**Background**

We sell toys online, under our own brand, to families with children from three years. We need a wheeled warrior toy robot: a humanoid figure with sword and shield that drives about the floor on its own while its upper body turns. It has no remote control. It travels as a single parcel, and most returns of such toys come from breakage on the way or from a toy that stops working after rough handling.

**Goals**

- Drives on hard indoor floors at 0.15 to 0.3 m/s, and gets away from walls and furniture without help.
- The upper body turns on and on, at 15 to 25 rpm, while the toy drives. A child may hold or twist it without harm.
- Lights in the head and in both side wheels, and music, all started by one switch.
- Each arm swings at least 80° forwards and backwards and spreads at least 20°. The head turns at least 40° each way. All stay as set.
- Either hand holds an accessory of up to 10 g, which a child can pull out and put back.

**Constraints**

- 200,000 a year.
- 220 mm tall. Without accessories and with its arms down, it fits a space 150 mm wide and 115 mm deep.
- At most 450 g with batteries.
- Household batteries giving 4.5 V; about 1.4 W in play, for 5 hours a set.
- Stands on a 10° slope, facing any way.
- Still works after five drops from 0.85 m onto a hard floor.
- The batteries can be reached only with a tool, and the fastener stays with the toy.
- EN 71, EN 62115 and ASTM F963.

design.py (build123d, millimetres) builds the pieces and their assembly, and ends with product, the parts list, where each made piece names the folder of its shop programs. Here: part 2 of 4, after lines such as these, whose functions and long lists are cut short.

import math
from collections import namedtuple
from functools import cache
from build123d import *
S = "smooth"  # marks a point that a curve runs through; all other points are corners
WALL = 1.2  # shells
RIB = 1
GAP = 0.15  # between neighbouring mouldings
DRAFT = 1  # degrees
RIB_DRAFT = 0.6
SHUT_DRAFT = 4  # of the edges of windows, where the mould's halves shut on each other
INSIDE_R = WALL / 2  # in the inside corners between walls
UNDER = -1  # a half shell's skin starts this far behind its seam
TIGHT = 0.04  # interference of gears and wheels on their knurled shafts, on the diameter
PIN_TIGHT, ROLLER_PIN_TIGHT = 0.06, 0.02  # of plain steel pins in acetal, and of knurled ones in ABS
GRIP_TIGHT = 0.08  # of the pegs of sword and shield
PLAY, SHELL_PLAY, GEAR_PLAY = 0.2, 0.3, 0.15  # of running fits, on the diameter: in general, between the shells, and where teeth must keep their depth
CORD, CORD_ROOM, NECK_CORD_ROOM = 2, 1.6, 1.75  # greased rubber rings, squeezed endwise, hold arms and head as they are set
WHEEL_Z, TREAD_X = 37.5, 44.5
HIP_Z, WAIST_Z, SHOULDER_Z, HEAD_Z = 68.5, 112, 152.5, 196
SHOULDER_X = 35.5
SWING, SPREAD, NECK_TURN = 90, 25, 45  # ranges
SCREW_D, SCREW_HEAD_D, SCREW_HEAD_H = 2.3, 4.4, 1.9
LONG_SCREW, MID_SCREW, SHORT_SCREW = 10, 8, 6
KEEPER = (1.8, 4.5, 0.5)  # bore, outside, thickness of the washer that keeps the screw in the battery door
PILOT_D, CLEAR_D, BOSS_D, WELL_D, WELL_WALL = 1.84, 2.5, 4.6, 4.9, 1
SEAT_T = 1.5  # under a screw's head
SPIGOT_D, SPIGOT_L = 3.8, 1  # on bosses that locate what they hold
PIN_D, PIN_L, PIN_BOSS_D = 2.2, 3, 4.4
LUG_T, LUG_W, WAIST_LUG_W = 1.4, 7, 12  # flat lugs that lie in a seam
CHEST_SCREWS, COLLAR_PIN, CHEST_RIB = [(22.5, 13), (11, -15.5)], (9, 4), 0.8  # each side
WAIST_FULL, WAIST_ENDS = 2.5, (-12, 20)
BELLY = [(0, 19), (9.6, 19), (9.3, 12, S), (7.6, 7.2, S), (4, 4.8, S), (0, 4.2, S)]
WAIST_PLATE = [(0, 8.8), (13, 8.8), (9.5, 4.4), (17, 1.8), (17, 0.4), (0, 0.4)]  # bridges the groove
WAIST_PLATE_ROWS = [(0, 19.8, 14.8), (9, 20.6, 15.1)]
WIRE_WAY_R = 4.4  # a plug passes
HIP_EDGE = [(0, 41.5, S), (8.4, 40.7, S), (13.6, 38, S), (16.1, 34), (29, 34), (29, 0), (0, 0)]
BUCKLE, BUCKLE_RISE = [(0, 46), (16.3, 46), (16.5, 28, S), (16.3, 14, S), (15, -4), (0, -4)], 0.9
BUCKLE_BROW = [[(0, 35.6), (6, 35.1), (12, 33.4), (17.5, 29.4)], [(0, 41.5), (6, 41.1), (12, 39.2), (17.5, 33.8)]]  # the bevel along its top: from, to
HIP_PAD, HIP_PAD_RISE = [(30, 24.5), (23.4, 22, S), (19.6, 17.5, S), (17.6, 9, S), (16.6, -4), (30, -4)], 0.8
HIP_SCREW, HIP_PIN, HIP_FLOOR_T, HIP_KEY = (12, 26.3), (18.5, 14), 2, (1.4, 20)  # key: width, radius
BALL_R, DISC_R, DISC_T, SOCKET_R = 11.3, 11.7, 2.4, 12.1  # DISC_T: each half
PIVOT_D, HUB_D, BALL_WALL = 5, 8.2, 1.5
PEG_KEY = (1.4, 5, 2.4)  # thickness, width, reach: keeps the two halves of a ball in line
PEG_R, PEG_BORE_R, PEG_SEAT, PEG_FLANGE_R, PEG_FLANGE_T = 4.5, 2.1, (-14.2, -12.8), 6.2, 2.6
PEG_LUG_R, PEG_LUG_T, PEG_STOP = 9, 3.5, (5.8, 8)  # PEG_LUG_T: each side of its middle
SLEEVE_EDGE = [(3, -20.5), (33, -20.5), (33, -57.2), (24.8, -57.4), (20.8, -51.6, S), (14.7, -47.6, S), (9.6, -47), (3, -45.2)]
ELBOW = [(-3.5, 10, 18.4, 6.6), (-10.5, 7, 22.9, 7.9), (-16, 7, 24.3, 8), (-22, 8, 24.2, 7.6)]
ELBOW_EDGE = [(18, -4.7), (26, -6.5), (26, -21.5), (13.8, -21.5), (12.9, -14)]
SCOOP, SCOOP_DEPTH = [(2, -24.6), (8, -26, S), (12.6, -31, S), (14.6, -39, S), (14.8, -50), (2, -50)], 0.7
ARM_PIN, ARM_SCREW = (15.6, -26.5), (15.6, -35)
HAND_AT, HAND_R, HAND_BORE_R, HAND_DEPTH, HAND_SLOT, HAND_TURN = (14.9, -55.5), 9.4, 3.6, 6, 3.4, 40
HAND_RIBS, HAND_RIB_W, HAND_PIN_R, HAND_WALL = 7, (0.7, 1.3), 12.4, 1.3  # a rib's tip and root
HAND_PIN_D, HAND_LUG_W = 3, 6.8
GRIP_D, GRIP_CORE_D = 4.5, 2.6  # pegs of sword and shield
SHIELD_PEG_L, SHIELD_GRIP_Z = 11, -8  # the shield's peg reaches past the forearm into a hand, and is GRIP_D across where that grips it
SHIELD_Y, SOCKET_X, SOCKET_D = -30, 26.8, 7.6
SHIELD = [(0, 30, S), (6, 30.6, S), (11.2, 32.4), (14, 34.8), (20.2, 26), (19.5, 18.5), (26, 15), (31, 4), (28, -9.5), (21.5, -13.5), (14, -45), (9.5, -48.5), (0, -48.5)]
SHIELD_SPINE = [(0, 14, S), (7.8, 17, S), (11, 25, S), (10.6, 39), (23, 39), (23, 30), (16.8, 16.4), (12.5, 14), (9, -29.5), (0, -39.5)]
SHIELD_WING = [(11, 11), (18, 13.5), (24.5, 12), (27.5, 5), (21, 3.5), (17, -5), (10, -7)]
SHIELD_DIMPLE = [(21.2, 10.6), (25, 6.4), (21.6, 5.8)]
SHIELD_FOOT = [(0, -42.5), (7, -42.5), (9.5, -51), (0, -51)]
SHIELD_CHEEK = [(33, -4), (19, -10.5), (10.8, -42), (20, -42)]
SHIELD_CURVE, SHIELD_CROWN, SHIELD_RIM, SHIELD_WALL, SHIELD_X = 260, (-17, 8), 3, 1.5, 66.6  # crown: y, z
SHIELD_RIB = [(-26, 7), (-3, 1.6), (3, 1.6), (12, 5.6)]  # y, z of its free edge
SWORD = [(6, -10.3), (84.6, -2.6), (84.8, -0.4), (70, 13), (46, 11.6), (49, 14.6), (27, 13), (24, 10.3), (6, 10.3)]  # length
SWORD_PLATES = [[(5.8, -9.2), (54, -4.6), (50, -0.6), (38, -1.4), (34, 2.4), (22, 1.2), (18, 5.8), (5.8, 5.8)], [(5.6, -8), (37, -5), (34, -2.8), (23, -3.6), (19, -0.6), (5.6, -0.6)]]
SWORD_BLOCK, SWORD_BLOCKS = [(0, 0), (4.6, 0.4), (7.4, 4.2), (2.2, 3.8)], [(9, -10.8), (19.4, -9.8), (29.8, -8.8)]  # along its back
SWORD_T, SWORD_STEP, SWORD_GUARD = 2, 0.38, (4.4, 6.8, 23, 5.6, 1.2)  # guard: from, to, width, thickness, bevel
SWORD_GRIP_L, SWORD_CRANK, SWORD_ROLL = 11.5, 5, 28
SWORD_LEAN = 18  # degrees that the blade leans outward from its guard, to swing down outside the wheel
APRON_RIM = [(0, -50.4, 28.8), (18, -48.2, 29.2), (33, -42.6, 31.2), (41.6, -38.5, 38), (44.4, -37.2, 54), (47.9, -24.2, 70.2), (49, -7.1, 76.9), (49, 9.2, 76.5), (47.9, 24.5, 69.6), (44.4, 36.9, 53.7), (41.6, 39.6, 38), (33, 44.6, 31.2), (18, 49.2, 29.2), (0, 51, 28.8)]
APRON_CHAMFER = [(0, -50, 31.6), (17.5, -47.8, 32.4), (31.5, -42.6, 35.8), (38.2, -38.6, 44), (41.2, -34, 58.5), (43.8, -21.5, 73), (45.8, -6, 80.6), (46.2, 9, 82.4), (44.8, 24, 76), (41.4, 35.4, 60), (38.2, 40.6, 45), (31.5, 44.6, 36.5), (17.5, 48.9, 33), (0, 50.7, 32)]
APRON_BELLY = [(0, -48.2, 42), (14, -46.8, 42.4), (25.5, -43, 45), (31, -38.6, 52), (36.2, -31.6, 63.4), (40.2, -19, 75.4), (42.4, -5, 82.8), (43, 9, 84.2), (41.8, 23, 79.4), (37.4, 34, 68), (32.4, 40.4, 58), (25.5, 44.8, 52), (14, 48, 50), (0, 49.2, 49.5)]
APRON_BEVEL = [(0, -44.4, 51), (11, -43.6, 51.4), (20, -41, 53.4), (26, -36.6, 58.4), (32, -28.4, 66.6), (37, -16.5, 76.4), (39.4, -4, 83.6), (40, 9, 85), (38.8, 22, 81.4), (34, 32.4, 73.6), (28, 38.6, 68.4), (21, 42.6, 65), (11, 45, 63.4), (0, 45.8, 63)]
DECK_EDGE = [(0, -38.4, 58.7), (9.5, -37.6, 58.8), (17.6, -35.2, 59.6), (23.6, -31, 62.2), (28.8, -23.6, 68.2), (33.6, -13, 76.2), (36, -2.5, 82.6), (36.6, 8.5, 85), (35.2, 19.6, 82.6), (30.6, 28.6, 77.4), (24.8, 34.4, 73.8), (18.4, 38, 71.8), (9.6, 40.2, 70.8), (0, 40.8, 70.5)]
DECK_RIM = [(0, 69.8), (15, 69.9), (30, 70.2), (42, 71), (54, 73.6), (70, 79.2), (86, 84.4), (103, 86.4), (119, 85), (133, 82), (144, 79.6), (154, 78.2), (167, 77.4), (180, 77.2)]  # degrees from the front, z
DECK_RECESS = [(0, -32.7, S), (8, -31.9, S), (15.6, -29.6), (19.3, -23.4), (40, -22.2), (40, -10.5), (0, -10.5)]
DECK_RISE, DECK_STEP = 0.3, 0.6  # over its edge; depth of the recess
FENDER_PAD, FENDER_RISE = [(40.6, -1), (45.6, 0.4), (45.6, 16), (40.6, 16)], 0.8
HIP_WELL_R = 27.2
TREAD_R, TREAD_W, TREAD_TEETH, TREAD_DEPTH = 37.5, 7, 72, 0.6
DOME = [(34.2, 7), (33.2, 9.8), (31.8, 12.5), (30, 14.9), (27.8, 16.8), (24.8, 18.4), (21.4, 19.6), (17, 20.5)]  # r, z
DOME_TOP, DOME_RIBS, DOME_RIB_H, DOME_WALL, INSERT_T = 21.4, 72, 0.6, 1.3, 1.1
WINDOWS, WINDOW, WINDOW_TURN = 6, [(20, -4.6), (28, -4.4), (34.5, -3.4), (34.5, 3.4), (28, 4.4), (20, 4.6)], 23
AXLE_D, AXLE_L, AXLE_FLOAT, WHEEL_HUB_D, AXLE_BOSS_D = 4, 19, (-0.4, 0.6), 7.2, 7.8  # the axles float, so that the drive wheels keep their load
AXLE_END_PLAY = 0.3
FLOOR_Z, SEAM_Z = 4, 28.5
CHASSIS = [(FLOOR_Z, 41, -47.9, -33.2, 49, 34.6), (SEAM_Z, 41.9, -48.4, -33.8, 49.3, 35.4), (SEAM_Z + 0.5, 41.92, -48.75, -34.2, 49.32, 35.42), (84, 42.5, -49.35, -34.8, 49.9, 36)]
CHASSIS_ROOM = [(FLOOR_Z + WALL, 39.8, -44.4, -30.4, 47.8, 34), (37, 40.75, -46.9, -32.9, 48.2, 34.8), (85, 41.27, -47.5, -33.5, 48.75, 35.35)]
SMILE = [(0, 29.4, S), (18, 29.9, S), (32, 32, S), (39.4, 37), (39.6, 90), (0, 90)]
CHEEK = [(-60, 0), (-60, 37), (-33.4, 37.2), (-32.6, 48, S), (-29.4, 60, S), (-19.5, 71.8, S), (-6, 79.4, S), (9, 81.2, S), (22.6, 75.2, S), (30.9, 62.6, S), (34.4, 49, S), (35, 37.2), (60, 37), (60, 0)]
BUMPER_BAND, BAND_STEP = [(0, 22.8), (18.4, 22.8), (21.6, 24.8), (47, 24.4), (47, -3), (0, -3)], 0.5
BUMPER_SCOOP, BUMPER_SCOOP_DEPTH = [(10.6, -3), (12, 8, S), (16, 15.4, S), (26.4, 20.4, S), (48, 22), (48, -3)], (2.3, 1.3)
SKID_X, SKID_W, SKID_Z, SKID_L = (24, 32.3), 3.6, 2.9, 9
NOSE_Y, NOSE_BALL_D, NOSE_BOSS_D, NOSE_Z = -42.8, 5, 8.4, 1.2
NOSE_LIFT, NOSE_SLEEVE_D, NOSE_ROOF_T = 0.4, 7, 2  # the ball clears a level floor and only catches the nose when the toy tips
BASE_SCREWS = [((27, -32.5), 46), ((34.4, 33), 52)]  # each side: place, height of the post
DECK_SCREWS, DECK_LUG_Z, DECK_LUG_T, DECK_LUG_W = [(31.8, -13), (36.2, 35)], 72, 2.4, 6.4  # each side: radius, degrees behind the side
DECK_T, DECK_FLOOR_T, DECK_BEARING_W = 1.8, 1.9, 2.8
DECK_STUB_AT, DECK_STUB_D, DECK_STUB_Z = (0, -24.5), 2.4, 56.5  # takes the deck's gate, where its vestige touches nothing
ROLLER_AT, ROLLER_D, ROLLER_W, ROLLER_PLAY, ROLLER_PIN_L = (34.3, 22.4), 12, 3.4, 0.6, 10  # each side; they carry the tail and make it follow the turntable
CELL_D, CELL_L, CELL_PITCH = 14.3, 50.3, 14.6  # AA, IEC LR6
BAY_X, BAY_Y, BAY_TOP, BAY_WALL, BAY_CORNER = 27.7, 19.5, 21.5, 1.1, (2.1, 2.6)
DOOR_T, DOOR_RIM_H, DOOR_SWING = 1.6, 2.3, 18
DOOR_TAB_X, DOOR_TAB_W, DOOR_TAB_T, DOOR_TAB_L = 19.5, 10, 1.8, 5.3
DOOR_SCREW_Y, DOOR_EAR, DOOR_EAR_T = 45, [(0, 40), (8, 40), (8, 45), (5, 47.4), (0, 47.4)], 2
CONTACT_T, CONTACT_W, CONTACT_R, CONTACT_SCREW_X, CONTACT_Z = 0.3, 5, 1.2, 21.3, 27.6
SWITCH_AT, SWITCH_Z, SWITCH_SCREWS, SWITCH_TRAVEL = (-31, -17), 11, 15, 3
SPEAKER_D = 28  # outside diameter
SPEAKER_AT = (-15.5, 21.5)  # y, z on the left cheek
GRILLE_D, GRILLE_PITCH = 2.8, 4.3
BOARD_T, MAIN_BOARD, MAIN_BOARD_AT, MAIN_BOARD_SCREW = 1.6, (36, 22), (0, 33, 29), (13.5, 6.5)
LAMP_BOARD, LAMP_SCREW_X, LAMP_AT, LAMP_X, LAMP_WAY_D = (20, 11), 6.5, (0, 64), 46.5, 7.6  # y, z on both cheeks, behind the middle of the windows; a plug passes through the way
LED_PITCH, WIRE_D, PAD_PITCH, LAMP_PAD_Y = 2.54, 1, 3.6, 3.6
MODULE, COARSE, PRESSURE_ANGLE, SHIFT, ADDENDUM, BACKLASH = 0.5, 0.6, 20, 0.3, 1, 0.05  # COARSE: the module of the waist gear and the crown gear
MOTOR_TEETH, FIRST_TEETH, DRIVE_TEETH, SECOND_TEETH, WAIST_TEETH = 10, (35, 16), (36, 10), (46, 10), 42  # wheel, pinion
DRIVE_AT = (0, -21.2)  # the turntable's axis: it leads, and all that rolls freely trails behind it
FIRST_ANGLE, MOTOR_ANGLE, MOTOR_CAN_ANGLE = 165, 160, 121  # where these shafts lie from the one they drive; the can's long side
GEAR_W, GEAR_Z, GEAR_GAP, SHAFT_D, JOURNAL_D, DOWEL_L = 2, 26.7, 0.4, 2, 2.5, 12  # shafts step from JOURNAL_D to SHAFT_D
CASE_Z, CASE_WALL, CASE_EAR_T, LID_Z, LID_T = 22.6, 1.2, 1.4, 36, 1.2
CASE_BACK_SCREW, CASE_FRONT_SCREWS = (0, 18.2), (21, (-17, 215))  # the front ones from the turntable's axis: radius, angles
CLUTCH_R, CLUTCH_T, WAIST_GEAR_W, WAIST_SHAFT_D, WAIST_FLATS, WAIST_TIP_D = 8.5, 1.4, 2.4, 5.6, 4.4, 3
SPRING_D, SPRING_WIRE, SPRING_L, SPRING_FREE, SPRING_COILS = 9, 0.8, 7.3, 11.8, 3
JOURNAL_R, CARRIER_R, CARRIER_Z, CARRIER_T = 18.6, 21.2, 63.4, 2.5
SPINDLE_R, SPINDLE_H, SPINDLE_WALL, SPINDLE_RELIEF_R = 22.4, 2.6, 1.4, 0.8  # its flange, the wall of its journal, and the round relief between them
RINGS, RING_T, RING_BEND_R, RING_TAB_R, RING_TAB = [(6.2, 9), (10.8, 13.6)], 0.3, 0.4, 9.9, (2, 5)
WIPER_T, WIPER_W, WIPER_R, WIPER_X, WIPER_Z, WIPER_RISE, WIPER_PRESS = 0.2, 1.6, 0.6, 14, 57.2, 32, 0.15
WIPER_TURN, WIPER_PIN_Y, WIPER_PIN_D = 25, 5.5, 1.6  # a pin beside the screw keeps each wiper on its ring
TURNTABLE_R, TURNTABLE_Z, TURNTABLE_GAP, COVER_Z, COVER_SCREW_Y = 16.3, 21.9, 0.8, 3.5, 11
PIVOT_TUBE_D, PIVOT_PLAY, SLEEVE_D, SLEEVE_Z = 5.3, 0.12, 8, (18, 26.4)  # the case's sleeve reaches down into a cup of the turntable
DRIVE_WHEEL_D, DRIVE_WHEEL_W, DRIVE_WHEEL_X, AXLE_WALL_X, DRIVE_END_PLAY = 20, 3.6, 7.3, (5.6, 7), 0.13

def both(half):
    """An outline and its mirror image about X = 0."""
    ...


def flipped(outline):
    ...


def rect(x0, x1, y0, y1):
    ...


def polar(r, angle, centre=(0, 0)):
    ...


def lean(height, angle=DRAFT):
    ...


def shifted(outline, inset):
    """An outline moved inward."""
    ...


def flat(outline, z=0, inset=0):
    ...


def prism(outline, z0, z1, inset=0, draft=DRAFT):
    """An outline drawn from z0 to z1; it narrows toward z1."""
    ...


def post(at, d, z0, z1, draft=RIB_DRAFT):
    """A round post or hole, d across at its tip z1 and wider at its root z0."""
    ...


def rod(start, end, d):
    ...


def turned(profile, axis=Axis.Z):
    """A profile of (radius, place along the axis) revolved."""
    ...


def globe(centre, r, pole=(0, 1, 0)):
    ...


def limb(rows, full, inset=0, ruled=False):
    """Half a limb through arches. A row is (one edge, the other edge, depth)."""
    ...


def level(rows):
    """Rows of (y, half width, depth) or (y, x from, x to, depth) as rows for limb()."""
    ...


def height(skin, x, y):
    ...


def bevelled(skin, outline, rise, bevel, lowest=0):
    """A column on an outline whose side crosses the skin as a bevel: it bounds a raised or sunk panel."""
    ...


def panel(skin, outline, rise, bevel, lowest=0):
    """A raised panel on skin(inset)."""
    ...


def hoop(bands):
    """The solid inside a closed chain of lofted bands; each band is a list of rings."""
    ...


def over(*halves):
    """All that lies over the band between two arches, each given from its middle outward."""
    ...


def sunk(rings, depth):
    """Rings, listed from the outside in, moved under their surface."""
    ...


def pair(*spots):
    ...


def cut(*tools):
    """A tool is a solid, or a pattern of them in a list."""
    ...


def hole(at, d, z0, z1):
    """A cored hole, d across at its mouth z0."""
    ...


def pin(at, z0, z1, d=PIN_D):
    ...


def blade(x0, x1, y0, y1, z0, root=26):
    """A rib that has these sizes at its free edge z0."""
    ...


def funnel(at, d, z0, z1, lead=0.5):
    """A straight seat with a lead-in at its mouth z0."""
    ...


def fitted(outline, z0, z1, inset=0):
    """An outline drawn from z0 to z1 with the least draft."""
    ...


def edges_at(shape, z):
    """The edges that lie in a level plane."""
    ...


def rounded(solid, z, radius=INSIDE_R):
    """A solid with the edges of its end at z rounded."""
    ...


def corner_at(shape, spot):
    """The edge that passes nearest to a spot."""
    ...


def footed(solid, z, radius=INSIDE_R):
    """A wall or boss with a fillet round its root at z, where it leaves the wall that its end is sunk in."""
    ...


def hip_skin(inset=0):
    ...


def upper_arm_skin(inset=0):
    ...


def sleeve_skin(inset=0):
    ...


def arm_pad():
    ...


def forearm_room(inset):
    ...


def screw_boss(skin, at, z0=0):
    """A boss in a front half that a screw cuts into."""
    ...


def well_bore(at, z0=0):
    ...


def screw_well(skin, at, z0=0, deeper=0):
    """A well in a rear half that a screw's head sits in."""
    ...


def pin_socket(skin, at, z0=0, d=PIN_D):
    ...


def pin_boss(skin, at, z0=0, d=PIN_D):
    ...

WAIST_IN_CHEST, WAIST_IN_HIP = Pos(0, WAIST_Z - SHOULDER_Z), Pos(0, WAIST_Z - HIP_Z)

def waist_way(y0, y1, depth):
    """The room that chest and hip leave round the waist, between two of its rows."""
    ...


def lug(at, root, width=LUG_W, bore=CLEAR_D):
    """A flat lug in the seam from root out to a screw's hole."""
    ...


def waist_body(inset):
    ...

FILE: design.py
def waist_room():
    room = waist_body(WALL).solid()
    ends = [face.edges().sort_by(SortBy.LENGTH)[-1] for face in room.faces().sort_by(Axis.Y)[::len(room.faces()) - 1]]
    return room.fillet(INSIDE_R, ends)


def waist_wire_way():
    return rod((0, -16, 0), (0, 24, 0), 2 * WIRE_WAY_R)


def make_waist_half():
    with BuildPart() as waist:
        add(waist_body(0))
        add(waist_way(3, 19.6, 15.8) & prism(both(BELLY), 13, 16.5, draft=20))
        add(limb(level(WAIST_PLATE_ROWS), WAIST_FULL, ruled=True) & prism(both(WAIST_PLATE), 6, 16))
        cut(waist_room(), waist_wire_way())
        split(bisect_by=Plane.XY)
        for x, y in pair(CHEST_SCREWS[1]):
            lug((x, y + SHOULDER_Z - WAIST_Z), (x, WAIST_ENDS[1] - 0.8), WAIST_LUG_W, SPIGOT_D + PLAY)
        for x, y in pair(HIP_SCREW):
            lug((x, y + HIP_Z - WAIST_Z), (x, WAIST_ENDS[0] + 0.8), WAIST_LUG_W)
    return waist.part


@cache
def hip_body(inset):
    return hip_skin(inset) & fitted(both(HIP_EDGE), -2, 28, inset - 0.02)


def hip_notches():
    return [waist_way(-12.4, 3, 15.4).moved(WAIST_IN_HIP), rod((0, -3, 0), (0, 9, 0), 2 * JOURNAL_R + SHELL_PLAY)]


SPINDLE_Y = HIP_FLOOR_T + 0.28  # the underside of its flange, in the hip


def buckle_brow():
    """What the bevel takes off the top of the buckle."""
    low, high = ([(x, y, height(hip_skin(), x, y) + rise) for x, y in row] for row, rise in zip(BUCKLE_BROW, (BUCKLE_RISE, 0.2)))
    return over(between(low, high, -0.4), between(low, high, 1.15))


@cache
def hip_shell():
    shelf = SPINDLE_Y + SPINDLE_H + 0.28
    with BuildPart() as shell:
        add(hip_skin())
        add(panel(hip_skin, both(BUCKLE), BUCKLE_RISE, 0.9) - buckle_brow())
        for outline in (HIP_PAD, flipped(HIP_PAD)):
            add(panel(hip_skin, outline, HIP_PAD_RISE, 0.5))
        add(fitted(both(HIP_EDGE), -2, 28, -0.02), mode=Mode.INTERSECT)
        cut(hip_body(WALL))
        for y0, y1 in ((WALL - 0.3, HIP_FLOOR_T), (shelf, shelf + WALL)):  # hold the spindle's flange
            add(blade(-30, 30, y0, y1, -0.5) & hip_skin(WALL / 2))
        add(blade(-HIP_KEY[0] / 2, HIP_KEY[0] / 2, WALL, shelf + 0.5, HIP_KEY[1]) & hip_skin(WALL / 2 + 0.1))  # keys it
        split(bisect_by=Plane.XY)
        cut(*hip_notches())
    return shell.part


def make_hip_front():
    with BuildPart() as hip:
        add(hip_shell())
        for at in pair(HIP_SCREW):
            screw_boss(hip_skin, at, LUG_T)
        for at in pair(HIP_PIN):
            pin_boss(hip_skin, at)
    return hip.part


def make_hip_back():
    with BuildPart() as hip:
        add(hip_shell())
        for at in pair(HIP_SCREW):
            screw_well(hip_skin, at, LUG_T)
        for at in pair(HIP_PIN):
            pin_socket(hip_skin, at)
    return hip.part


# ---------------------------------------------------------------- arms, sword and shield

BALL_ROOM_R, BALL_RIM_R = 9.3, 10.9
HAND_PIN = polar(HAND_PIN_R, HAND_TURN, HAND_AT)
HAND_LUG = [(HAND_PIN_R + x * HAND_LUG_W / 2, y * HAND_LUG_W / 2) for x, y in ((-1.3, -1), (0.45, -1), (1, -0.45), (1, 0.45), (0.45, 1), (-1.3, 1))]
PEG_FLANGE_X = PEG_SEAT[0] - 0.05
PEG_END_X = PEG_FLANGE_X - PEG_FLANGE_T


def peg_bore():
    return rod((-20, 0, 0), (-6, 0, 0), 2 * PEG_BORE_R)


@cache
def ball_skin(inset=0):
    return globe((0, 0, 0), BALL_R - inset, (1, 0, 0))


def ball_half(hub_z):
    x0, x1 = PEG_FLANGE_X, PEG_SEAT[1] + CORD_ROOM
    with BuildPart() as ball:
        add(ball_skin())
        split(bisect_by=Plane.XY.offset(DISC_T + 0.1))
        peg = turned([(0, x0 - PEG_FLANGE_T), (PEG_FLANGE_R, x0 - PEG_FLANGE_T + 0.1), (PEG_FLANGE_R, x0 - 0.05), (PEG_R, x0), (PEG_R, x1), (PEG_FLANGE_R, x1 + 0.05), (PEG_FLANGE_R, -6), (0, -6)], Axis.X)
        root = prism(rect(-BALL_R, -6, -PEG_FLANGE_R, PEG_FLANGE_R), DISC_T + 0.4, 0, 0.02, 0) & post((0, 0), 2 * BALL_RIM_R, -1, DISC_T + 1, 0)
        add([solid - hole((0, 0), 2 * BALL_ROOM_R + 0.2, -1, 9) for solid in (peg.split(Plane.XY), root)])
        cut(ball_skin(BALL_WALL), peg_bore())
        add(post((0, 0), HUB_D, 12, hub_z) & ball_skin(BALL_WALL / 2))  # the upper arm's pivot
        add(post((0, 0), PIVOT_D - 0.06, hub_z + 0.5, 0))
    return ball.part


def make_ball_front():
    sweep = rod((-20, 0, 0), (-6, 0, 0), 2 * PEG_LUG_R)
    with BuildPart() as ball:
        add(ball_half(DISC_T + CORD_ROOM))
        outline = rect(PEG_FLANGE_X - PEG_FLANGE_T + 0.2, PEG_FLANGE_X - 0.2, -PEG_LUG_T, PEG_LUG_T)
        add(fitted(outline, PEG_BORE_R + 1, PEG_LUG_R + 1, -lean(PEG_LUG_R - PEG_BORE_R - 2, RIB_DRAFT)) & sweep)  # meets the chest's stops
        thick, wide, reach = PEG_KEY
        add(prism(rect(PEG_END_X + 0.15, PEG_END_X + 0.15 + thick, -wide / 2, wide / 2), reach, -reach))
        cut(hole((0, 0), PILOT_D, -0.1, BALL_R - BALL_WALL))
    return ball.part


def make_ball_rear():
    with BuildPart() as ball:
        add(ball_half(DISC_T))
        cut(well_bore((0, 0), DISC_T), post((0, 0), CLEAR_D, -1, 6, 0))
        thick, wide, reach = PEG_KEY
        cut(prism(rect(PEG_END_X - 1, PEG_END_X + 0.2 + thick, -wide / 2, wide / 2), -0.1, reach + 0.2, -0.01))
    return ball.part


def ball_way(inset=0):
    return post((0, 0), 2 * (BALL_R + 0.2 + inset), 9, -2, DRAFT)


@cache
def upper_arm_body(inset):
    return (upper_arm_skin(inset) & prism(rect(-5, 30, -22, 10), -2, 9, inset)) - ball_way(inset)


def upper_arm_half():
    notch = prism(rect(-14, -4, -PEG_FLANGE_R, PEG_FLANGE_R), -1, DISC_T + 0.5, draft=0)
    with BuildPart() as arm:
        add(upper_arm_body(0))
        add(post((0, 0), 2 * DISC_R, 0, DISC_T, DRAFT))
        cut(upper_arm_body(WALL), post((0, 0), PIVOT_D + PLAY, -1, DISC_T + 1, 0))
        cut((notch + notch.moved(Rot(Z=-SPREAD))) - post((0, 0), 2 * BALL_ROOM_R - 0.4, -2, 4, 0))  # the spread's stops
        split(bisect_by=Plane.XY)
        lug(ARM_SCREW, (ARM_SCREW[0], -21))
        cut(post(ARM_PIN, PIN_D + 0.2, -1, LUG_T + 1, 0))
    return arm.part


def make_upper_arm_a():
    return upper_arm_half()


def make_upper_arm_b():
    return mirror(upper_arm_half(), Plane.YZ)


def shield_socket():
    r, deep = (GRIP_D - GRIP_TIGHT) / 2, 2 - SHIELD_GRIP_Z
    return Solid.make_cone(r, r + lean(deep, RIB_DRAFT), deep, Plane((SHIELD_X - SHOULDER_X + SHIELD_GRIP_Z, SHIELD_Y, 0), z_dir=(1, 0, 0)))


def socket_ring(more=0):
    return rod((SOCKET_X - 0.5, SHIELD_Y, 0), (34, SHIELD_Y, 0), SOCKET_D + 2 * more)


@cache
def forearm_notches():
    """Room for the upper arm and the hand, and a pocket that cores out the pad."""
    hand_lug = prism(HAND_LUG, -2, LUG_T + 0.05, -GAP).moved(Location((*HAND_AT, 0), HAND_TURN))
    return [upper_arm_skin(-GAP), post(HAND_AT, 2 * (HAND_R + 0.03), -2, HAND_DEPTH + 0.1, DRAFT), hand_lug, hole((25, -18.6), 3, -1, 3.6)]


@cache
def forearm_shell():
    with BuildPart() as shell:
        add(sleeve_skin())
        cut(bevelled(sleeve_skin(), SCOOP, -SCOOP_DEPTH, 1.2) - sleeve_skin(SCOOP_DEPTH))
        add(prism(SLEEVE_EDGE, -2, 14), mode=Mode.INTERSECT)
        add(arm_pad() & prism(rect(0, 40, SLEEVE_EDGE[2][1] + 0.3, 0), -2, 14))
        add(limb(level(ELBOW), 2.7) & prism(ELBOW_EDGE, -2, 14))
        cut(forearm_room(WALL))
        split(bisect_by=Plane.XY)
        cut(*forearm_notches())
    return shell.part


@cache
def forearm_front():
    with BuildPart() as forearm:
        add(forearm_shell())
        boss = rect(SOCKET_X, 35, SHIELD_Y - SOCKET_D / 2, SHIELD_Y + SOCKET_D / 2)  # the shield's socket, a whole ring across the seam
        add(prism(boss, 0, 12, draft=-RIB_DRAFT) & forearm_room(WALL / 2))
        add(arm_pad().mirror(Plane.XY) & socket_ring(-0.05) & fitted(boss, 0, -5))
        cut(shield_socket())
        screw_boss(forearm_room, ARM_SCREW, LUG_T)
        pin_boss(forearm_room, ARM_PIN, LUG_T)
        pin_boss(forearm_room, HAND_PIN, LUG_T, HAND_PIN_D)
    return forearm.part


@cache
def forearm_back():
    with BuildPart() as forearm:
        add(forearm_shell())
        cut(socket_ring(GAP))
        screw_well(forearm_room, ARM_SCREW, LUG_T)
        pin_socket(forearm_room, ARM_PIN, LUG_T)
        pin_socket(forearm_room, HAND_PIN, LUG_T, HAND_PIN_D)
    return forearm.part


def make_left_forearm_front():
    return forearm_front()


def make_left_forearm_back():
    return mirror(forearm_back(), Plane.YZ)


def make_right_forearm_front():
    return mirror(forearm_front(), Plane.YZ)


def make_right_forearm_back():
    return forearm_back()


def hand_body(inset=0):
    r0, r1, top = HAND_BORE_R + inset, HAND_R - inset, HAND_DEPTH - inset
    band = turned([(r0, UNDER), (r1, UNDER), (r1 - 0.15, top - 1), (r1 - 1, top), (r0 + 0.7, top), (r0 + 0.15, top - 0.6)])
    return band - prism(rect(-12, 0, -HAND_SLOT / 2, HAND_SLOT / 2), -2, 8, -inset, -DRAFT)


def make_hand_half():
    """A C-shaped grip; two of them, face to face, make a hand."""
    side = [((GRIP_D - GRIP_TIGHT) / 2 - lean(HAND_DEPTH / 3, RIB_DRAFT), HAND_RIB_W[0] / 2), (HAND_BORE_R + 0.6, HAND_RIB_W[1] / 2)]
    rib = fitted(side + [(x, -y) for x, y in side[::-1]], 0, HAND_DEPTH - 1.6)
    with BuildPart() as hand:
        add(hand_body())
        for k in range(HAND_RIBS):
            add(rib.moved(Rot(Z=(k - HAND_RIBS // 2) * 360 / (HAND_RIBS + 1.6))))
        cut(hand_body(HAND_WALL).moved(Pos(Z=-0.1)))
        split(bisect_by=Plane.XY)
        add(prism(HAND_LUG, 0, LUG_T) - post((0, 0), 2 * HAND_R - HAND_WALL, -1, LUG_T + 1, 0))
        cut(post((HAND_PIN_R, 0), HAND_PIN_D + PLAY, -1, LUG_T + 1, 0))
    return hand.part


def make_sword():
    x0, x1, wide, deep, bevel = SWORD_GUARD
    guard = [(wide / 2, 0), (wide / 2, deep / 2 - bevel), (wide / 2 - bevel, deep / 2)]

    def leaning(outline, along=0, aside=0):
        return [(x + along, y + aside + lean(x + along - x1, SWORD_LEAN)) for x, y in outline]

    with BuildPart() as sword:
        add(prism(leaning(SWORD), 0, SWORD_T / 2, draft=20))
        for k, plate in enumerate(SWORD_PLATES, 1):
            add(prism(leaning(plate), 0.3 * k, SWORD_T / 2 + k * SWORD_STEP, draft=8))
        for at in SWORD_BLOCKS:
            add(prism(leaning(SWORD_BLOCK, *at), 0, SWORD_T / 2 + 3 * SWORD_STEP, draft=8))
        add(Solid.make_loft([flat(rect(x0, x1, -y, y), z, lean(z, 5)) for y, z in guard], ruled=True))
        mirror(about=Plane.XY)
        end, r = -SWORD_GRIP_L, GRIP_D / 2
        add(turned([(0, x0 + 0.9), (r, x0 + 0.9), (r, end + 0.6), (r - 0.6, end), (0, end - 0.3)], Axis.X).moved(Rot(Y=SWORD_CRANK)))
    return sword.part


@cache
def shield_skin(inset=0):
    y, z = SHIELD_CROWN
    r = SHIELD_CURVE - inset
    rim = polar(r, 70, (0, z - SHIELD_CURVE))
    with BuildPart() as cap:
        with BuildSketch(Plane.XZ):
            with BuildLine():
                RadiusArc((0, z - inset), rim, r)
                Polyline(rim, (rim[0], -30), (0, -30), (0, z - inset))
            make_face()
        revolve(axis=Axis.Z)
    return cap.part.moved(Location((0, y, 0), 90))


def make_shield():
    with BuildPart() as shield:
        add(shield_skin() & prism(both(SHIELD), -5, 12, -0.15))
        add(shield_skin(-1.1) & bevelled(shield_skin(), both(SHIELD_SPINE), 1.1, 0.5) & prism(both(SHIELD), -5, 12, 0.15))
        for outline, dimple in ((SHIELD_WING, SHIELD_DIMPLE), (flipped(SHIELD_WING), flipped(SHIELD_DIMPLE))):
            add(shield_skin(-0.5) & (prism(outline, -5, 12) - prism(dimple, 13, -6)))
        for outline in (both(SHIELD_FOOT), SHIELD_CHEEK, flipped(SHIELD_CHEEK)):
            cut(prism(outline, 12, -5) - shield_skin(0.5))
        cut(shield_skin(SHIELD_RIM), shield_skin(SHIELD_WALL) & prism(both(SHIELD), -6, 12, 1.3))
        rib = [(SHIELD_RIB[0][0], 12), *SHIELD_RIB, (SHIELD_RIB[-1][0], 12)]
        add(prism(rib, -2, 2, draft=0).moved(Plane.YZ.location) & blade(-RIB / 2, RIB / 2, -30, 20, 0, 13) & shield_skin(SHIELD_WALL / 2))
        add(post((0, 0), GRIP_D + 1.2, SHIELD_CROWN[1] - 1.2, 0.2))
        add(pin((0, 0), 0.5, -SHIELD_PEG_L, GRIP_D - 2 * lean(SHIELD_PEG_L + SHIELD_GRIP_Z - 0.3, RIB_DRAFT)))
        cut(hole((0, 0), GRIP_CORE_D, -SHIELD_PEG_L - 0.1, SHIELD_CROWN[1] - 2))
    return shield.part


# ---------------------------------------------------------------- base

def centres(a, b, module=MODULE):
    return module * (a + b) / 2


def apex(a, b, base):
    """The angle between the sides a and base of a triangle."""
    return math.degrees(math.acos((a * a + base * base - b * b) / (2 * a * base)))


WAIST_CENTRES = centres(SECOND_TEETH[1], WAIST_TEETH, COARSE)
SECOND_AT = polar(WAIST_CENTRES, apex(WAIST_CENTRES, centres(DRIVE_TEETH[1], SECOND_TEETH[0]), -DRIVE_AT[1]) - 90)
FIRST_AT = polar(centres(FIRST_TEETH[1], DRIVE_TEETH[0]), FIRST_ANGLE, DRIVE_AT)
MOTOR_AT = polar(centres(MOTOR_TEETH, FIRST_TEETH[0]), MOTOR_ANGLE, FIRST_AT)
CASE_SCREWS = [CASE_BACK_SCREW, *(polar(CASE_FRONT_SCREWS[0], angle, DRIVE_AT) for angle in CASE_FRONT_SCREWS[1])]
CELL_YS = [BAY_Y + k * CELL_PITCH for k in (-1, 0, 1)]
CELL_Z = FLOOR_Z + DOOR_T + CELL_PITCH / 2
BAY_FRONT, BAY_REAR = (BAY_Y + side * (1.5 * CELL_PITCH + 0.3) for side in (-1, 1))
BAY = both([(BAY_X, BAY_FRONT), (BAY_X, BAY_REAR - BAY_CORNER[1]), (BAY_X - BAY_CORNER[0], BAY_REAR)])
END_CONTACTS = [(-1, CELL_YS[0]), (1, CELL_YS[2])]  # side, y; plus, then minus
LINK_CONTACTS = [(1, BAY_Y - CELL_PITCH / 2), (-1, BAY_Y + CELL_PITCH / 2)]
DOOR_TABS = [(side * DOOR_TAB_X - DOOR_TAB_W / 2, side * DOOR_TAB_X + DOOR_TAB_W / 2) for side in (1, -1)]
DOOR_HINGE_Y = BAY_FRONT - BAY_WALL - 0.9  # the edge of the floor that the tabs lie on
DOOR_EAR_Z = FLOOR_Z + SCREW_HEAD_H + DOOR_EAR_T
DOOR_STEP_Z = DOOR_EAR_Z + KEEPER[2]
DOOR_SCREW_AT, DOOR_SCREW_TIP = (0, DOOR_SCREW_Y), DOOR_EAR_Z - DOOR_EAR_T + MID_SCREW
BASE_POSTS = [(at, z) for spot, z in BASE_SCREWS for at in pair(spot)]
DECK_LUGS = [(r, angle) for r, turn in DECK_SCREWS for angle in (turn, 180 - turn)]
SWITCH_BOSSES = [(SWITCH_AT[0], SWITCH_AT[1] + side * SWITCH_SCREWS / 2) for side in (1, -1)]
MAIN_BOARD_BOSSES = [(x, MAIN_BOARD_AT[1] - y) for x, y in pair(MAIN_BOARD_SCREW)]
LAMP_YS = [LAMP_AT[0] + side * LAMP_SCREW_X for side in (1, -1)]
CASE_EAR_Z, MOTOR_Z = LID_Z - CASE_EAR_T, LID_Z + LID_T
DECK_FLOOR_Z = CARRIER_Z + CARRIER_T + PLAY
BOSS_END_X = TREAD_X + TREAD_W - AXLE_END_PLAY / 2
AXLE_SLOT_Z = WHEEL_Z + sum(AXLE_FLOAT) / 2
ROOM_LEAN = math.degrees(math.atan2(CHASSIS_ROOM[1][1] - CHASSIS_ROOM[0][1], CHASSIS_ROOM[1][0] - CHASSIS_ROOM[0][0]))
AXLE_X = CHASSIS_ROOM[1][1] - AXLE_END_PLAY / 2  # the outer face of an axle's clip
ROLLER_Z, ROLLER_PIN_X = ROLLER_D / 2, ROLLER_AT[0] - 4  # x: the blind end of its pin
ROLLER_SLOT = rect(ROLLER_AT[0] - (ROLLER_W + ROLLER_PLAY) / 2, ROLLER_AT[0] + (ROLLER_W + ROLLER_PLAY) / 2, ROLLER_AT[1] - ROLLER_D / 2 - 0.5, ROLLER_AT[1] + ROLLER_D / 2 + 0.5)
CHASSIS_WALL = [tuple(a + b for a, b in zip(row, (-0.6, 0.6, -0.6, -0.5, 0.6, 0.5))) for row in CHASSIS_ROOM]  # the middle of the walls
NOSE_AT, NOSE_ROOF_Z = (0, NOSE_Y), NOSE_LIFT + NOSE_BALL_D


def between(a, b, share, rise=0):
    return [(p[0] + (q[0] - p[0]) * share, p[1] + (q[1] - p[1]) * share, p[2] + (q[2] - p[2]) * share + rise) for p, q in zip(a, b)]


def well_ring(r, heights):
    return [(r * math.sin(math.radians(angle)) if angle % 180 else 0, -r * math.cos(math.radians(angle)), z) for (angle, _), z in zip(DECK_RIM, heights)]


APRON = [APRON_RIM, APRON_CHAMFER, APRON_BELLY, APRON_BEVEL, DECK_EDGE]
WELL_RIM = well_ring(HIP_WELL_R, [z for _, z in DECK_RIM])

@cache
def base_room():
    """All under the middle of the base top's wall, and under its rim."""
    rim, chamfer_line, belly, bevel, _ = sunk(APRON, WALL / 2)
    lip = between(*sunk(APRON, -0.15)[:2], 0.025)
    ledge = between(DECK_EDGE, WELL_RIM, 0.1, -DECK_T - 0.9)
    core = [well_ring(3, [z] * len(DECK_RIM)) for z in (70, 0)]
    rim, far, foot = between(rim, chamfer_line, 0.1), [(x * 1.9, y * 1.9, z) for x, y, z in lip], [(x * 2, y * 2, 0) for x, y, z in lip]
    return hoop([[foot, far], [far, lip], [lip, rim], [rim, chamfer_line], [chamfer_line, belly, bevel], [bevel, ledge], [ledge, core[0]], core, [core[1], foot]])


def make_base_top():
    rim, chamfer_line, belly, bevel, _ = sunk(APRON, WALL)
    seat = between(DECK_EDGE, WELL_RIM, 0.006, -DECK_T - 0.05)
    ledge, under = between(DECK_EDGE, WELL_RIM, 0.17, -DECK_T - 0.05), between(DECK_EDGE, WELL_RIM, 0.165, -DECK_T - 1.7)
    with BuildPart() as top:
        outside = [APRON[:2], APRON[1:4], APRON[3:]]
        inside = [[DECK_EDGE, seat], [seat, ledge], [ledge, under], [under, bevel], [bevel, belly, chamfer_line], [chamfer_line, rim], [rim, APRON_RIM]]
        add(shell := hoop(outside + inside))
        for outline in (FENDER_PAD, flipped(FENDER_PAD)):
            add(shell.moved(Pos(Z=FENDER_RISE)) & prism(outline, 78.5, 87, draft=4))
        for at, z in BASE_POSTS:
            skin = height(top.part, *at)
            add(post(at, BOSS_D, 90, z) & base_room())
            cut(hole(at, PILOT_D, z - 0.1, skin - 4))
        for r, angle in DECK_LUGS:  # lugs for the deck
            turn, y = Rot(Z=angle), DECK_LUG_W / 2
            foot, head = flat(rect(r + 2.5, r + 5.3, -y - 0.2, y + 0.2), DECK_LUG_Z - DECK_LUG_T + 0.3), flat(rect(r + 2.7, r + 5.6, -y - 1.4, y + 1.4), DECK_LUG_Z + 14)
            cut(prism(rect(r - 3, r + 2.75, -y - 1, y + 1), DECK_LUG_Z, 90, draft=-RIB_DRAFT).moved(turn))
            add(prism(rect(r - 2.6, r + 5.1, -y, y), DECK_LUG_Z, DECK_LUG_Z - DECK_LUG_T).moved(turn))
            add(Solid.make_loft([foot, head], ruled=True).moved(turn) & base_room())
            cut(post(polar(r, angle), CLEAR_D, DECK_LUG_Z - 3, DECK_LUG_Z + 1, 0))
    return top.part


def make_deck():
    """Its floor carries the hip, which turns in the round well."""
    edge, brow = between(DECK_EDGE, WELL_RIM, 0.02, DECK_RISE), between(DECK_EDGE, WELL_RIM, 1, DECK_RISE)
    under = between(DECK_EDGE, WELL_RIM, 0.86, -DECK_T)
    floor = well_ring(HIP_WELL_R - 0.3, [DECK_FLOOR_Z + 0.7] * len(DECK_RIM))
    heel = well_ring(HIP_WELL_R + 0.9, [min(DECK_FLOOR_Z - 0.15, p[2] - 0.4) for p in under])
    rings = [edge, brow, floor, heel, under, between(DECK_EDGE, WELL_RIM, 0.026, -DECK_T), edge]
    recess = over(*(between(DECK_EDGE, WELL_RIM, share, DECK_RISE - DECK_STEP)[:8] for share in (-0.15, 1.15)))
    with BuildPart() as deck:
        add(plate := hoop(list(zip(rings, rings[1:]))))
        cut(recess & prism(both(DECK_RECESS), 85, 55, -0.3))
        bore, top = JOURNAL_R + SHELL_PLAY / 2, DECK_FLOOR_Z + DECK_FLOOR_T
        bearing = [(bore + DECK_BEARING_W + 0.4, top), (bore + DECK_BEARING_W, HIP_Z), (bore + 0.4, HIP_Z), (bore, HIP_Z - 0.4)]
        add(turned([(bore, DECK_FLOOR_Z), (HIP_WELL_R + 0.8, DECK_FLOOR_Z), (HIP_WELL_R + 0.8, top), *bearing]))
        fillet([edges_at(deck.part, top).sort_by(SortBy.LENGTH)[-1], corner_at(deck, under[-1])], INSIDE_R)  # both corners of the well's wall
        add(post(DECK_STUB_AT, DECK_STUB_D, DECK_FLOOR_Z + 0.5, DECK_STUB_Z, DRAFT))
        for at in (polar(*spot) for spot in DECK_LUGS):
            a, b, c = (Vector(*spot, height(plate, *spot) - 1) for spot in (polar(2, angle, at) for angle in (0, 120, 240)))
            add(post(at, BOSS_D - 0.2, 90, DECK_LUG_Z).split(Plane(a, z_dir=(b - a).cross(c - a)), Keep.BOTTOM))
            cut(hole(at, PILOT_D, DECK_LUG_Z - 0.1, (a.Z + b.Z + c.Z) / 3 - 0.9))
    return deck.part


def tub(rows, wider=0):
    """The chassis' plan, lofted upward; wider carries its front arc on past the corners."""
    plans = []
    for z, x, nose, front, tail, rear in rows:
        bulge = front - nose
        r, x = (x * x + bulge * bulge) / (2 * bulge), x + wider
        front = nose + r - math.sqrt(r * r - x * x)
        corners = [(x, front, z), (-x, front, z), (-x, rear, z), (x, rear, z)]
        arcs = [Edge.make_three_point_arc(corners[0], (0, nose, z), corners[1]), Edge.make_three_point_arc(corners[2], (0, tail, z), corners[3])]
        plans.append(Wire([arcs[0], Edge.make_line(*corners[1:3]), arcs[1], Edge.make_line(corners[3], corners[0])]))
    return Solid.make_loft(plans, ruled=True)


def across(outline, y0, y1):
    """An outline as seen from the front, drawn along Y."""
    return prism(outline, -y0, -y1, draft=0).moved(Plane.XZ.location)


def bumper_recess(outline, steps, bevel):
    """Sets the chassis' front back inside an outline, by steps at the floor and at the seam."""
    face = tub([(-6, *CHASSIS[0][1:]), CHASSIS[1]], wider=10).moved(Plane.XZ.location.inverse())
    back = tub([(z + more, x, nose + step, front + step, tail, rear) for (z, x, nose, front, tail, rear), step, more in zip(CHASSIS, steps, (-0.2, 0))], wider=2)
    column = bevelled(face, outline, -max(steps), bevel).moved(Plane.XZ.location)
    return (column & Solid.make_box(100, 40, 30, Plane((-50, -62, 0)))) - back


def on_cheek(side):
    """Z points out of that cheek, Y up."""
    return Plane((0, 0, 0), x_dir=(0, side, 0), z_dir=(side, 0, 0)).location


def side_pins(side):
    """Holes through a cheek, which its slide cores."""
    inside, outside = CHASSIS_ROOM[0][1] - 1, BOSS_END_X + 1
    with BuildPart() as bore:
        for z in (inside, outside):
            with BuildSketch(Plane((0, AXLE_SLOT_Z, z))):
                SlotCenterToCenter(AXLE_FLOAT[1] - AXLE_FLOAT[0], AXLE_D + GAP + 2 * lean(z - inside, RIB_DRAFT), rotation=90)
        loft()
    pins = [bore.part, post((side * LAMP_AT[0], LAMP_AT[1] - LAMP_PAD_Y), LAMP_WAY_D, LAMP_X, inside)]
    pins += [hole((side * y, LAMP_AT[1]), PILOT_D, LAMP_X + 0.1, inside) for y in LAMP_YS]
    pins.append(funnel((side * ROLLER_AT[1], ROLLER_Z), SHAFT_D - ROLLER_PIN_TIGHT, CHASSIS[0][1] + 0.1, ROLLER_PIN_X, 0.3))
    if side > 0:
        spots = [(GRILLE_PITCH * (i + j / 2), GRILLE_PITCH * j * math.sqrt(3) / 2) for i in range(-3, 4) for j in range(-3, 4)]
        pins += [post((u + SPEAKER_AT[0], v + SPEAKER_AT[1]), GRILLE_D, TREAD_X, inside) for u, v in spots if math.hypot(u, v) < 2.1 * GRILLE_PITCH]
    return [solid.moved(on_cheek(side)) for solid in pins]


def pocket(outline, roof, gap):
    """A pocket in the chassis' underside, with round corners."""
    room = fitted(outline, FLOOR_Z - 1, roof, -gap)
    return room.fillet(INSIDE_R, room.edges() - edges_at(room, FLOOR_Z - 1))


def bay_ways():
    """What the cavity cores from under the chassis."""
    ways = [pocket(BAY, BAY_TOP - BAY_WALL, 0.15)]
    ways += [prism(rect(x0, x1, DOOR_HINGE_Y + 0.4, BAY_FRONT + 2), FLOOR_Z - 1, DOOR_EAR_Z + 0.8, -0.55, SHUT_DRAFT) for x0, x1 in DOOR_TABS]
    ways.append(rounded(fitted(both(DOOR_EAR), FLOOR_Z - 1, DOOR_STEP_Z, -0.25), DOOR_STEP_Z))
    ways.append(hole(DRIVE_AT, 2 * (TURNTABLE_R + TURNTABLE_GAP), FLOOR_Z - 1, BAY_TOP + 0.04))
    ways += [post(at, WELL_D, FLOOR_Z - 1, z - SEAT_T) for at, z in BASE_POSTS]
    ways += [post(at, 2.8, FLOOR_Z - 1, MOTOR_Z - LONG_SCREW - 2.2) for at in CASE_SCREWS[1:]]
    ways.append(post(NOSE_AT, NOSE_SLEEVE_D + 0.06, FLOOR_Z - 1, NOSE_ROOF_Z))
    return ways


def bosses(spots, z0, z1, bottom):
    add([post(at, BOSS_D, z0, z1) for at in spots])
    cut([hole(at, PILOT_D, z1 + 0.1, bottom) for at in spots])


def gearbox_post(at, z0, bottom):
    """Its spigot centres the turntable in the well."""
    add(post(at, BOSS_D + 0.4, z0, CASE_EAR_Z))
    add(pin(at, CASE_EAR_Z - 0.5, CASE_EAR_Z + SPIGOT_L + 0.2, SPIGOT_D))
    cut(hole(at, PILOT_D, LID_Z, bottom))


def make_chassis():
    floor, roof = FLOOR_Z + WALL, BAY_TOP - BAY_WALL
    with BuildPart() as chassis:
        add(tub(CHASSIS))
        cut(bumper_recess(both(BUMPER_BAND), (BAND_STEP, BAND_STEP), 1))
        for side in (1, -1):
            scoop = bumper_recess(BUMPER_SCOOP if side > 0 else flipped(BUMPER_SCOOP), BUMPER_SCOOP_DEPTH, 2)
            cut(scoop.cut(*(prism(rect(side * x - SKID_W / 2, side * x + SKID_W / 2, -61, -19), 25, -1, -0.3, DRAFT) for x in SKID_X)))
            for x in SKID_X:  # the ribs run on under the floor
                nose = CHASSIS[0][2] + (CHASSIS[0][3] - CHASSIS[0][2]) * ((x + 1.2) / CHASSIS[0][1]) ** 2 + BAND_STEP + 0.4
                add(prism(rect(side * x - SKID_W / 2 + 0.2, side * x + SKID_W / 2 - 0.2, nose, nose + SKID_L / 2), FLOOR_Z + 0.3, SKID_Z, draft=12))
        cut(rounded(tub(CHASSIS_ROOM), floor), across(both(SMILE), -60, 60))
        add(prism(CHEEK, -50, 50, draft=0).moved(Plane.YZ.location), mode=Mode.INTERSECT)
        add(footed(fitted(BAY, floor - 0.5, BAY_TOP, -BAY_WALL - 0.15), floor))
        well_r = TURNTABLE_R + TURNTABLE_GAP + BAY_WALL - 0.2
        add(footed(post(DRIVE_AT, 2 * well_r, floor - 0.5, BAY_TOP - 0.3), floor))
        add(fitted(rect(-9.5, 9.5, DRIVE_AT[1] + 14, BAY_FRONT - 0.5), floor - 0.5, BAY_TOP - 0.6))  # ties the well to the bay
        add(fitted(rect(-5, 5, CHASSIS_ROOM[0][2] - 1, DRIVE_AT[1] - 16), floor - 0.5, NOSE_ROOF_Z + NOSE_ROOF_T))  # takes the nose ball's knocks
        corner = [(21, BAY_REAR + 0.5), (BAY_X + 1.2, BAY_REAR - 4), (BAY_X + 1.2, BAY_REAR - 0.1), (21, BAY_REAR + 3.2)]
        add([fitted(outline, floor - 0.5, BAY_TOP - 0.3) for outline in (corner, flipped(corner))])  # tie the bay to the tail
        add(footed(fitted(both(DOOR_EAR[1:-1]), floor - 0.5, DOOR_STEP_Z + BAY_WALL, -0.25 - BAY_WALL), floor - 0.05) & tub(CHASSIS_WALL))
        add(fitted(rect(-BOSS_D / 2, BOSS_D / 2, BAY_REAR + 0.5, CHASSIS_WALL[0][4] + 0.1), DOOR_STEP_Z + 0.5, DOOR_SCREW_TIP + 2))
        add([footed(post(at, WELL_D + 2 * WELL_WALL, floor - 0.5, z), floor) for at, z in BASE_POSTS])
        tie = fitted(rect(0, 8, -2.4, 2.4), floor - 0.5, SEAM_Z + 2)  # ties a rear post to the tail
        add([tie.moved(Location((x, y, 0), 90 - math.copysign(32, x))) & tub(CHASSIS_WALL) for (x, y), _ in BASE_POSTS if y > 0])
        cut([post(at, CLEAR_D, z - 3, z + 1, 0) for at, z in BASE_POSTS])
        gearbox_post(CASE_BACK_SCREW, roof + 0.5, BAY_TOP + 0.1)
        for at, angle in zip(CASE_SCREWS[1:], CASE_FRONT_SCREWS[1]):
            add(fitted(rect(well_r - 0.6, CASE_FRONT_SCREWS[0], -2, 2), floor - 0.5, BAY_TOP - 0.6).moved(Location((*DRIVE_AT, 0), angle)))
            gearbox_post(at, floor - 0.5, MOTOR_Z - LONG_SCREW - 0.8)
        bosses(MAIN_BOARD_BOSSES, roof + 0.5, MAIN_BOARD_AT[2], BAY_TOP + 0.1)
        bosses([(side * CONTACT_SCREW_X, y) for side, y in END_CONTACTS + LINK_CONTACTS], roof + 0.5, CONTACT_Z, BAY_TOP - 0.2)
        bosses(SWITCH_BOSSES, floor - 0.5, SWITCH_Z, FLOOR_Z + 1)
        for side in (1, -1):
            cheek, (x, y) = CHASSIS_WALL[1][1] + 0.2, ROLLER_AT
            lamp_bosses = [post((side * lamp_y, LAMP_AT[1]), BOSS_D, cheek, LAMP_X) for lamp_y in LAMP_YS]
            add([boss.moved(on_cheek(side)) for boss in (post((0, AXLE_SLOT_Z), AXLE_BOSS_D, cheek, BOSS_END_X), *lamp_bosses)])
            add(fitted(rect(side * (BAY_X + 0.6), side * CHASSIS_WALL[0][1], y - 2.2, y + 2.2), floor - 0.5, ROLLER_Z + 2.2))  # carries the roller's pin
            cut(fitted(ROLLER_SLOT if side > 0 else flipped(ROLLER_SLOT), ROLLER_Z + 3, FLOOR_Z - 1, -0.05), side_pins(side))
            y = SPEAKER_AT[0] + side * 8  # the speaker stands on two ribs
            add(blade(37, CHASSIS_WALL[0][1], y - RIB / 2, y + RIB / 2, SPEAKER_AT[1] - math.sqrt((SPEAKER_D / 2) ** 2 - (8 - RIB / 2) ** 2) - 0.05, floor - 0.5))
        cut(bay_ways(), hole(DOOR_SCREW_AT, PILOT_D, DOOR_STEP_Z - 0.1, DOOR_SCREW_TIP + 0.8))
        slots = [rect(side * (CELL_L / 2 - 0.7), side * (BAY_X - 0.15), y - CONTACT_W / 2 - 0.2, y + CONTACT_W / 2 + 0.2) for y in CELL_YS for side in (1, -1)]
        cut([prism(slot, roof - 0.5, BAY_TOP + 0.5, draft=0) for slot in slots])
        cut(prism(rect(SWITCH_AT[0] - 2, SWITCH_AT[0] + 2, SWITCH_AT[1] - 3.5, SWITCH_AT[1] + 3.5), FLOOR_Z - 1, floor + 1, draft=0))
    return chassis.part


def make_battery_door():
    top, step = FLOOR_Z + DOOR_T, FLOOR_Z + WALL + 0.1
    ear_z, tip = DOOR_EAR_Z - DOOR_EAR_T, BAY_FRONT - DOOR_TAB_L
    tab = [(BAY_FRONT + 2, top - 0.5), (BAY_FRONT + 1.8, step + DOOR_TAB_T), (tip + 0.8, step + DOOR_TAB_T), (tip, step + 0.8), (tip - 0.05, step), (BAY_FRONT - 0.2, step), (BAY_FRONT + 0.2, top - 0.8)]
    ear = [(BAY_REAR - 2.1, top - 0.5), (BAY_REAR - 0.3, top - 0.5), (BAY_REAR + 0.3, ear_z), (BAY_REAR + 9, ear_z), (BAY_REAR + 9, DOOR_EAR_Z), (BAY_REAR - 1.6, DOOR_EAR_Z)]
    with BuildPart() as door:
        plate, rim = prism(BAY, top, FLOOR_Z, 0.05, 8), prism(BAY, top - 0.2, top + DOOR_RIM_H - 0.1, 0.12)
        plate, rim = (solid.fillet(INSIDE_R, solid.edges().filter_by(lambda edge: edge.bounding_box().size.Z > 0.5)) for solid in (plate, rim))  # as the bay's corners
        add(plate)
        add(rim - prism(BAY, top + DOOR_RIM_H, top - 0.3, 0.15 + RIB))
        for x0, x1 in DOOR_TABS:
            add(prism(tab, x0, x1, draft=0).moved(Plane.YZ.location))
        add(prism(ear, -9, 9, draft=0).moved(Plane.YZ.location) & prism(both(DOOR_EAR), FLOOR_Z, DOOR_EAR_Z + 1, draft=0))
        cut(post(DOOR_SCREW_AT, CLEAR_D, FLOOR_Z, DOOR_STEP_Z + 1, 0))
        for _, y in LINK_CONTACTS:  # ribs between the cells
            add(blade(-BAY_X + 0.7, BAY_X - 0.7, y - RIB / 2, y + RIB / 2, top + DOOR_RIM_H - 0.2, top - 0.5))
    return door.part


def make_ball_plug():
    """A cup that keeps the nose ball in; the ball bears on the chassis above it."""
    seat, outside, sleeve, top = NOSE_BALL_D / 2 + 0.1, NOSE_BOSS_D / 2, NOSE_SLEEVE_D / 2, NOSE_ROOF_Z - 0.1
    inside = [(seat, top), (seat, NOSE_Z + 1.2), (seat - 0.4, NOSE_Z + 0.4), (seat - 0.4, NOSE_Z)]
    return revolved([(outside - 1, NOSE_Z), (outside - 0.05, FLOOR_Z - 1), (outside, FLOOR_Z), (sleeve, FLOOR_Z), (sleeve, top), *inside])


def make_roller():
    r, w, bore = ROLLER_D / 2, ROLLER_W / 2, (SHAFT_D + PLAY) / 2
    with BuildPart() as roller:
        with BuildSketch(Plane.XZ):
            Polygon((bore, 0), (r, 0), (r - 0.03, w - 0.7), (r - 0.5, w - 0.3), (r - 1.2, w - 0.3), (r - 1.3, 0.6), (2.4, 0.6), (2.3, w), (bore + 0.3, w), (bore, w - 0.3), align=None)
        revolve(axis=Axis.Z)
        mirror(about=Plane.XY)
    return roller.part


@cache
def dome_skin(inset=0):
    profile = [(0, 5), (DOME[0][0] + 0.3, 5), *((*p, S) for p in DOME), (8, DOME_TOP - 0.2, S), (0, DOME_TOP)]
    moved = shifted(profile, inset)
    return turned([(0, -1), (moved[1][0] + 0.15, -1), (moved[2][0], moved[2][1] - 0.5), *moved[3:-1], (0, DOME_TOP - inset)])


def window_ways(inset=0):
    return [fitted(WINDOW, -2, DOME_TOP + 2, inset - 0.15).moved(Rot(Z=k * 360 / WINDOWS)) for k in range(WINDOWS)]


def ribbed_dome():
    pitch, sections = 360 / DOME_RIBS, []
    for r, z in [(DOME[0][0] + 0.2, TREAD_W - 1), *DOME[1:]]:
        low = r - DOME_RIB_H * (r / DOME[0][0]) ** 0.5 / 2
        high = 2 * r - low
        sections.append(Wire([Edge.make_three_point_arc((*polar(low, (k - 0.5) * pitch), z), (*polar(high, k * pitch), z), (*polar(low, (k + 0.5) * pitch), z)) for k in range(DOME_RIBS)]))
    return Solid.make_loft(sections)


def make_wheel():
    stop = AXLE_X - TREAD_X + AXLE_L  # the axle is pressed home to it
    tooth = 360 / TREAD_TEETH
    tread = [polar(r, (k + share) * tooth) for k in range(TREAD_TEETH) for r, share in ((TREAD_R, -0.28), (TREAD_R, 0.28), (TREAD_R - TREAD_DEPTH, 0.42), (TREAD_R - TREAD_DEPTH, 0.58))]
    with BuildPart() as wheel:
        add(ribbed_dome())
        add(turned([(0, DOME[-1][1] - 0.5), (DOME[-1][0] - 0.6, DOME[-1][1] - 0.5), (DOME[-1][0] - 1, DOME[-1][1] + 0.3), (8, DOME_TOP - 0.2, S), (0, DOME_TOP)]))
        add(fitted(tread, 0, TREAD_W))
        cut(dome_skin(DOME_WALL), post((0, 0), 2 * (TREAD_R - TREAD_DEPTH - WALL), -1, TREAD_W - DOME_WALL), *window_ways())
        add(post((0, 0), WHEEL_HUB_D, DOME_TOP - 1, TREAD_W))
        cut(turned([(0, TREAD_W - 1), (AXLE_D / 2 + 0.4, TREAD_W - 0.1), (AXLE_D / 2 - TIGHT / 2, TREAD_W + 0.5), (AXLE_D / 2 - TIGHT / 2, stop), (AXLE_D / 2 - 0.7, stop), (AXLE_D / 2 - 0.8, DOME_TOP - 1.6), (0, DOME_TOP - 1.6)]))
    return wheel.part


def pane_rooms(inset):
    return [dome_skin(0.25 + inset) & way for way in window_ways(GAP + inset)]


def make_window_insert():
    arm = [(10.5, -5.6), *((r, y - 1.2) for r, y in WINDOW[1:3]), *((r, y + 1.2) for r, y in WINDOW[3:5])]
    star = [polar(math.hypot(r, y), math.degrees(math.atan2(y, r)) + k * 360 / WINDOWS) for k in range(WINDOWS) for r, y in arm]
    with BuildPart() as insert:
        add(dome_skin(DOME_WALL + 0.05) & fitted(star, 0, DOME_TOP))
        for way in window_ways(GAP):
            add(dome_skin(0.2) & way)
        cut(dome_skin(DOME_WALL + 0.05 + INSERT_T), *pane_rooms(INSERT_T))
        split(bisect_by=Plane.XY.offset(TREAD_W + 0.2))
        add(post((0, 0), WHEEL_HUB_D + 2.6, DOME_TOP - DOME_WALL - 0.7, DOME_TOP - DOME_WALL - 4))  # glued on the wheel's hub
        cut(post((0, 0), WHEEL_HUB_D + 0.1, DOME_TOP - 1, TREAD_W))
    return insert.part


# ---------------------------------------------------------------- drive

UPPER_GEAR_Z = GEAR_Z + GEAR_W + GEAR_GAP
CLUTCH_Z = UPPER_GEAR_Z + GEAR_W + 0.5
WAIST_GEAR_Z = CLUTCH_Z + CLUTCH_T
DISC_Z = WAIST_GEAR_Z + WAIST_GEAR_W
SPRING_Z = DISC_Z + CLUTCH_T
COUPLING_FLANGE_Z = SPRING_Z + SPRING_L
CASE_FLOOR_Z = CASE_Z + CASE_WALL
FIRST_DOWEL_Z, SECOND_DOWEL_Z = CASE_FLOOR_Z, CASE_FLOOR_Z + 2
AXLE_Z, DRIVE_AXLE_L = DRIVE_WHEEL_D / 2, 2 * (DRIVE_WHEEL_X + DRIVE_WHEEL_W)
BEARING_D, JOURNAL_BORE, DOWEL_SEAT_D = SHAFT_D + 0.1, JOURNAL_D + 0.12, SHAFT_D + 0.06
THRUST_X = AXLE_WALL_X[0] - DRIVE_END_PLAY  # the crown gear's back on one side, the axle's collar on the other
CUP_Z = SLEEVE_Z[0] - CASE_WALL
WIPER_PLACES = [Rot(Z=WIPER_TURN + turn) * Pos(-WIPER_X, -sum(radii) / 2) for turn, radii in zip((0, 180), RINGS)]
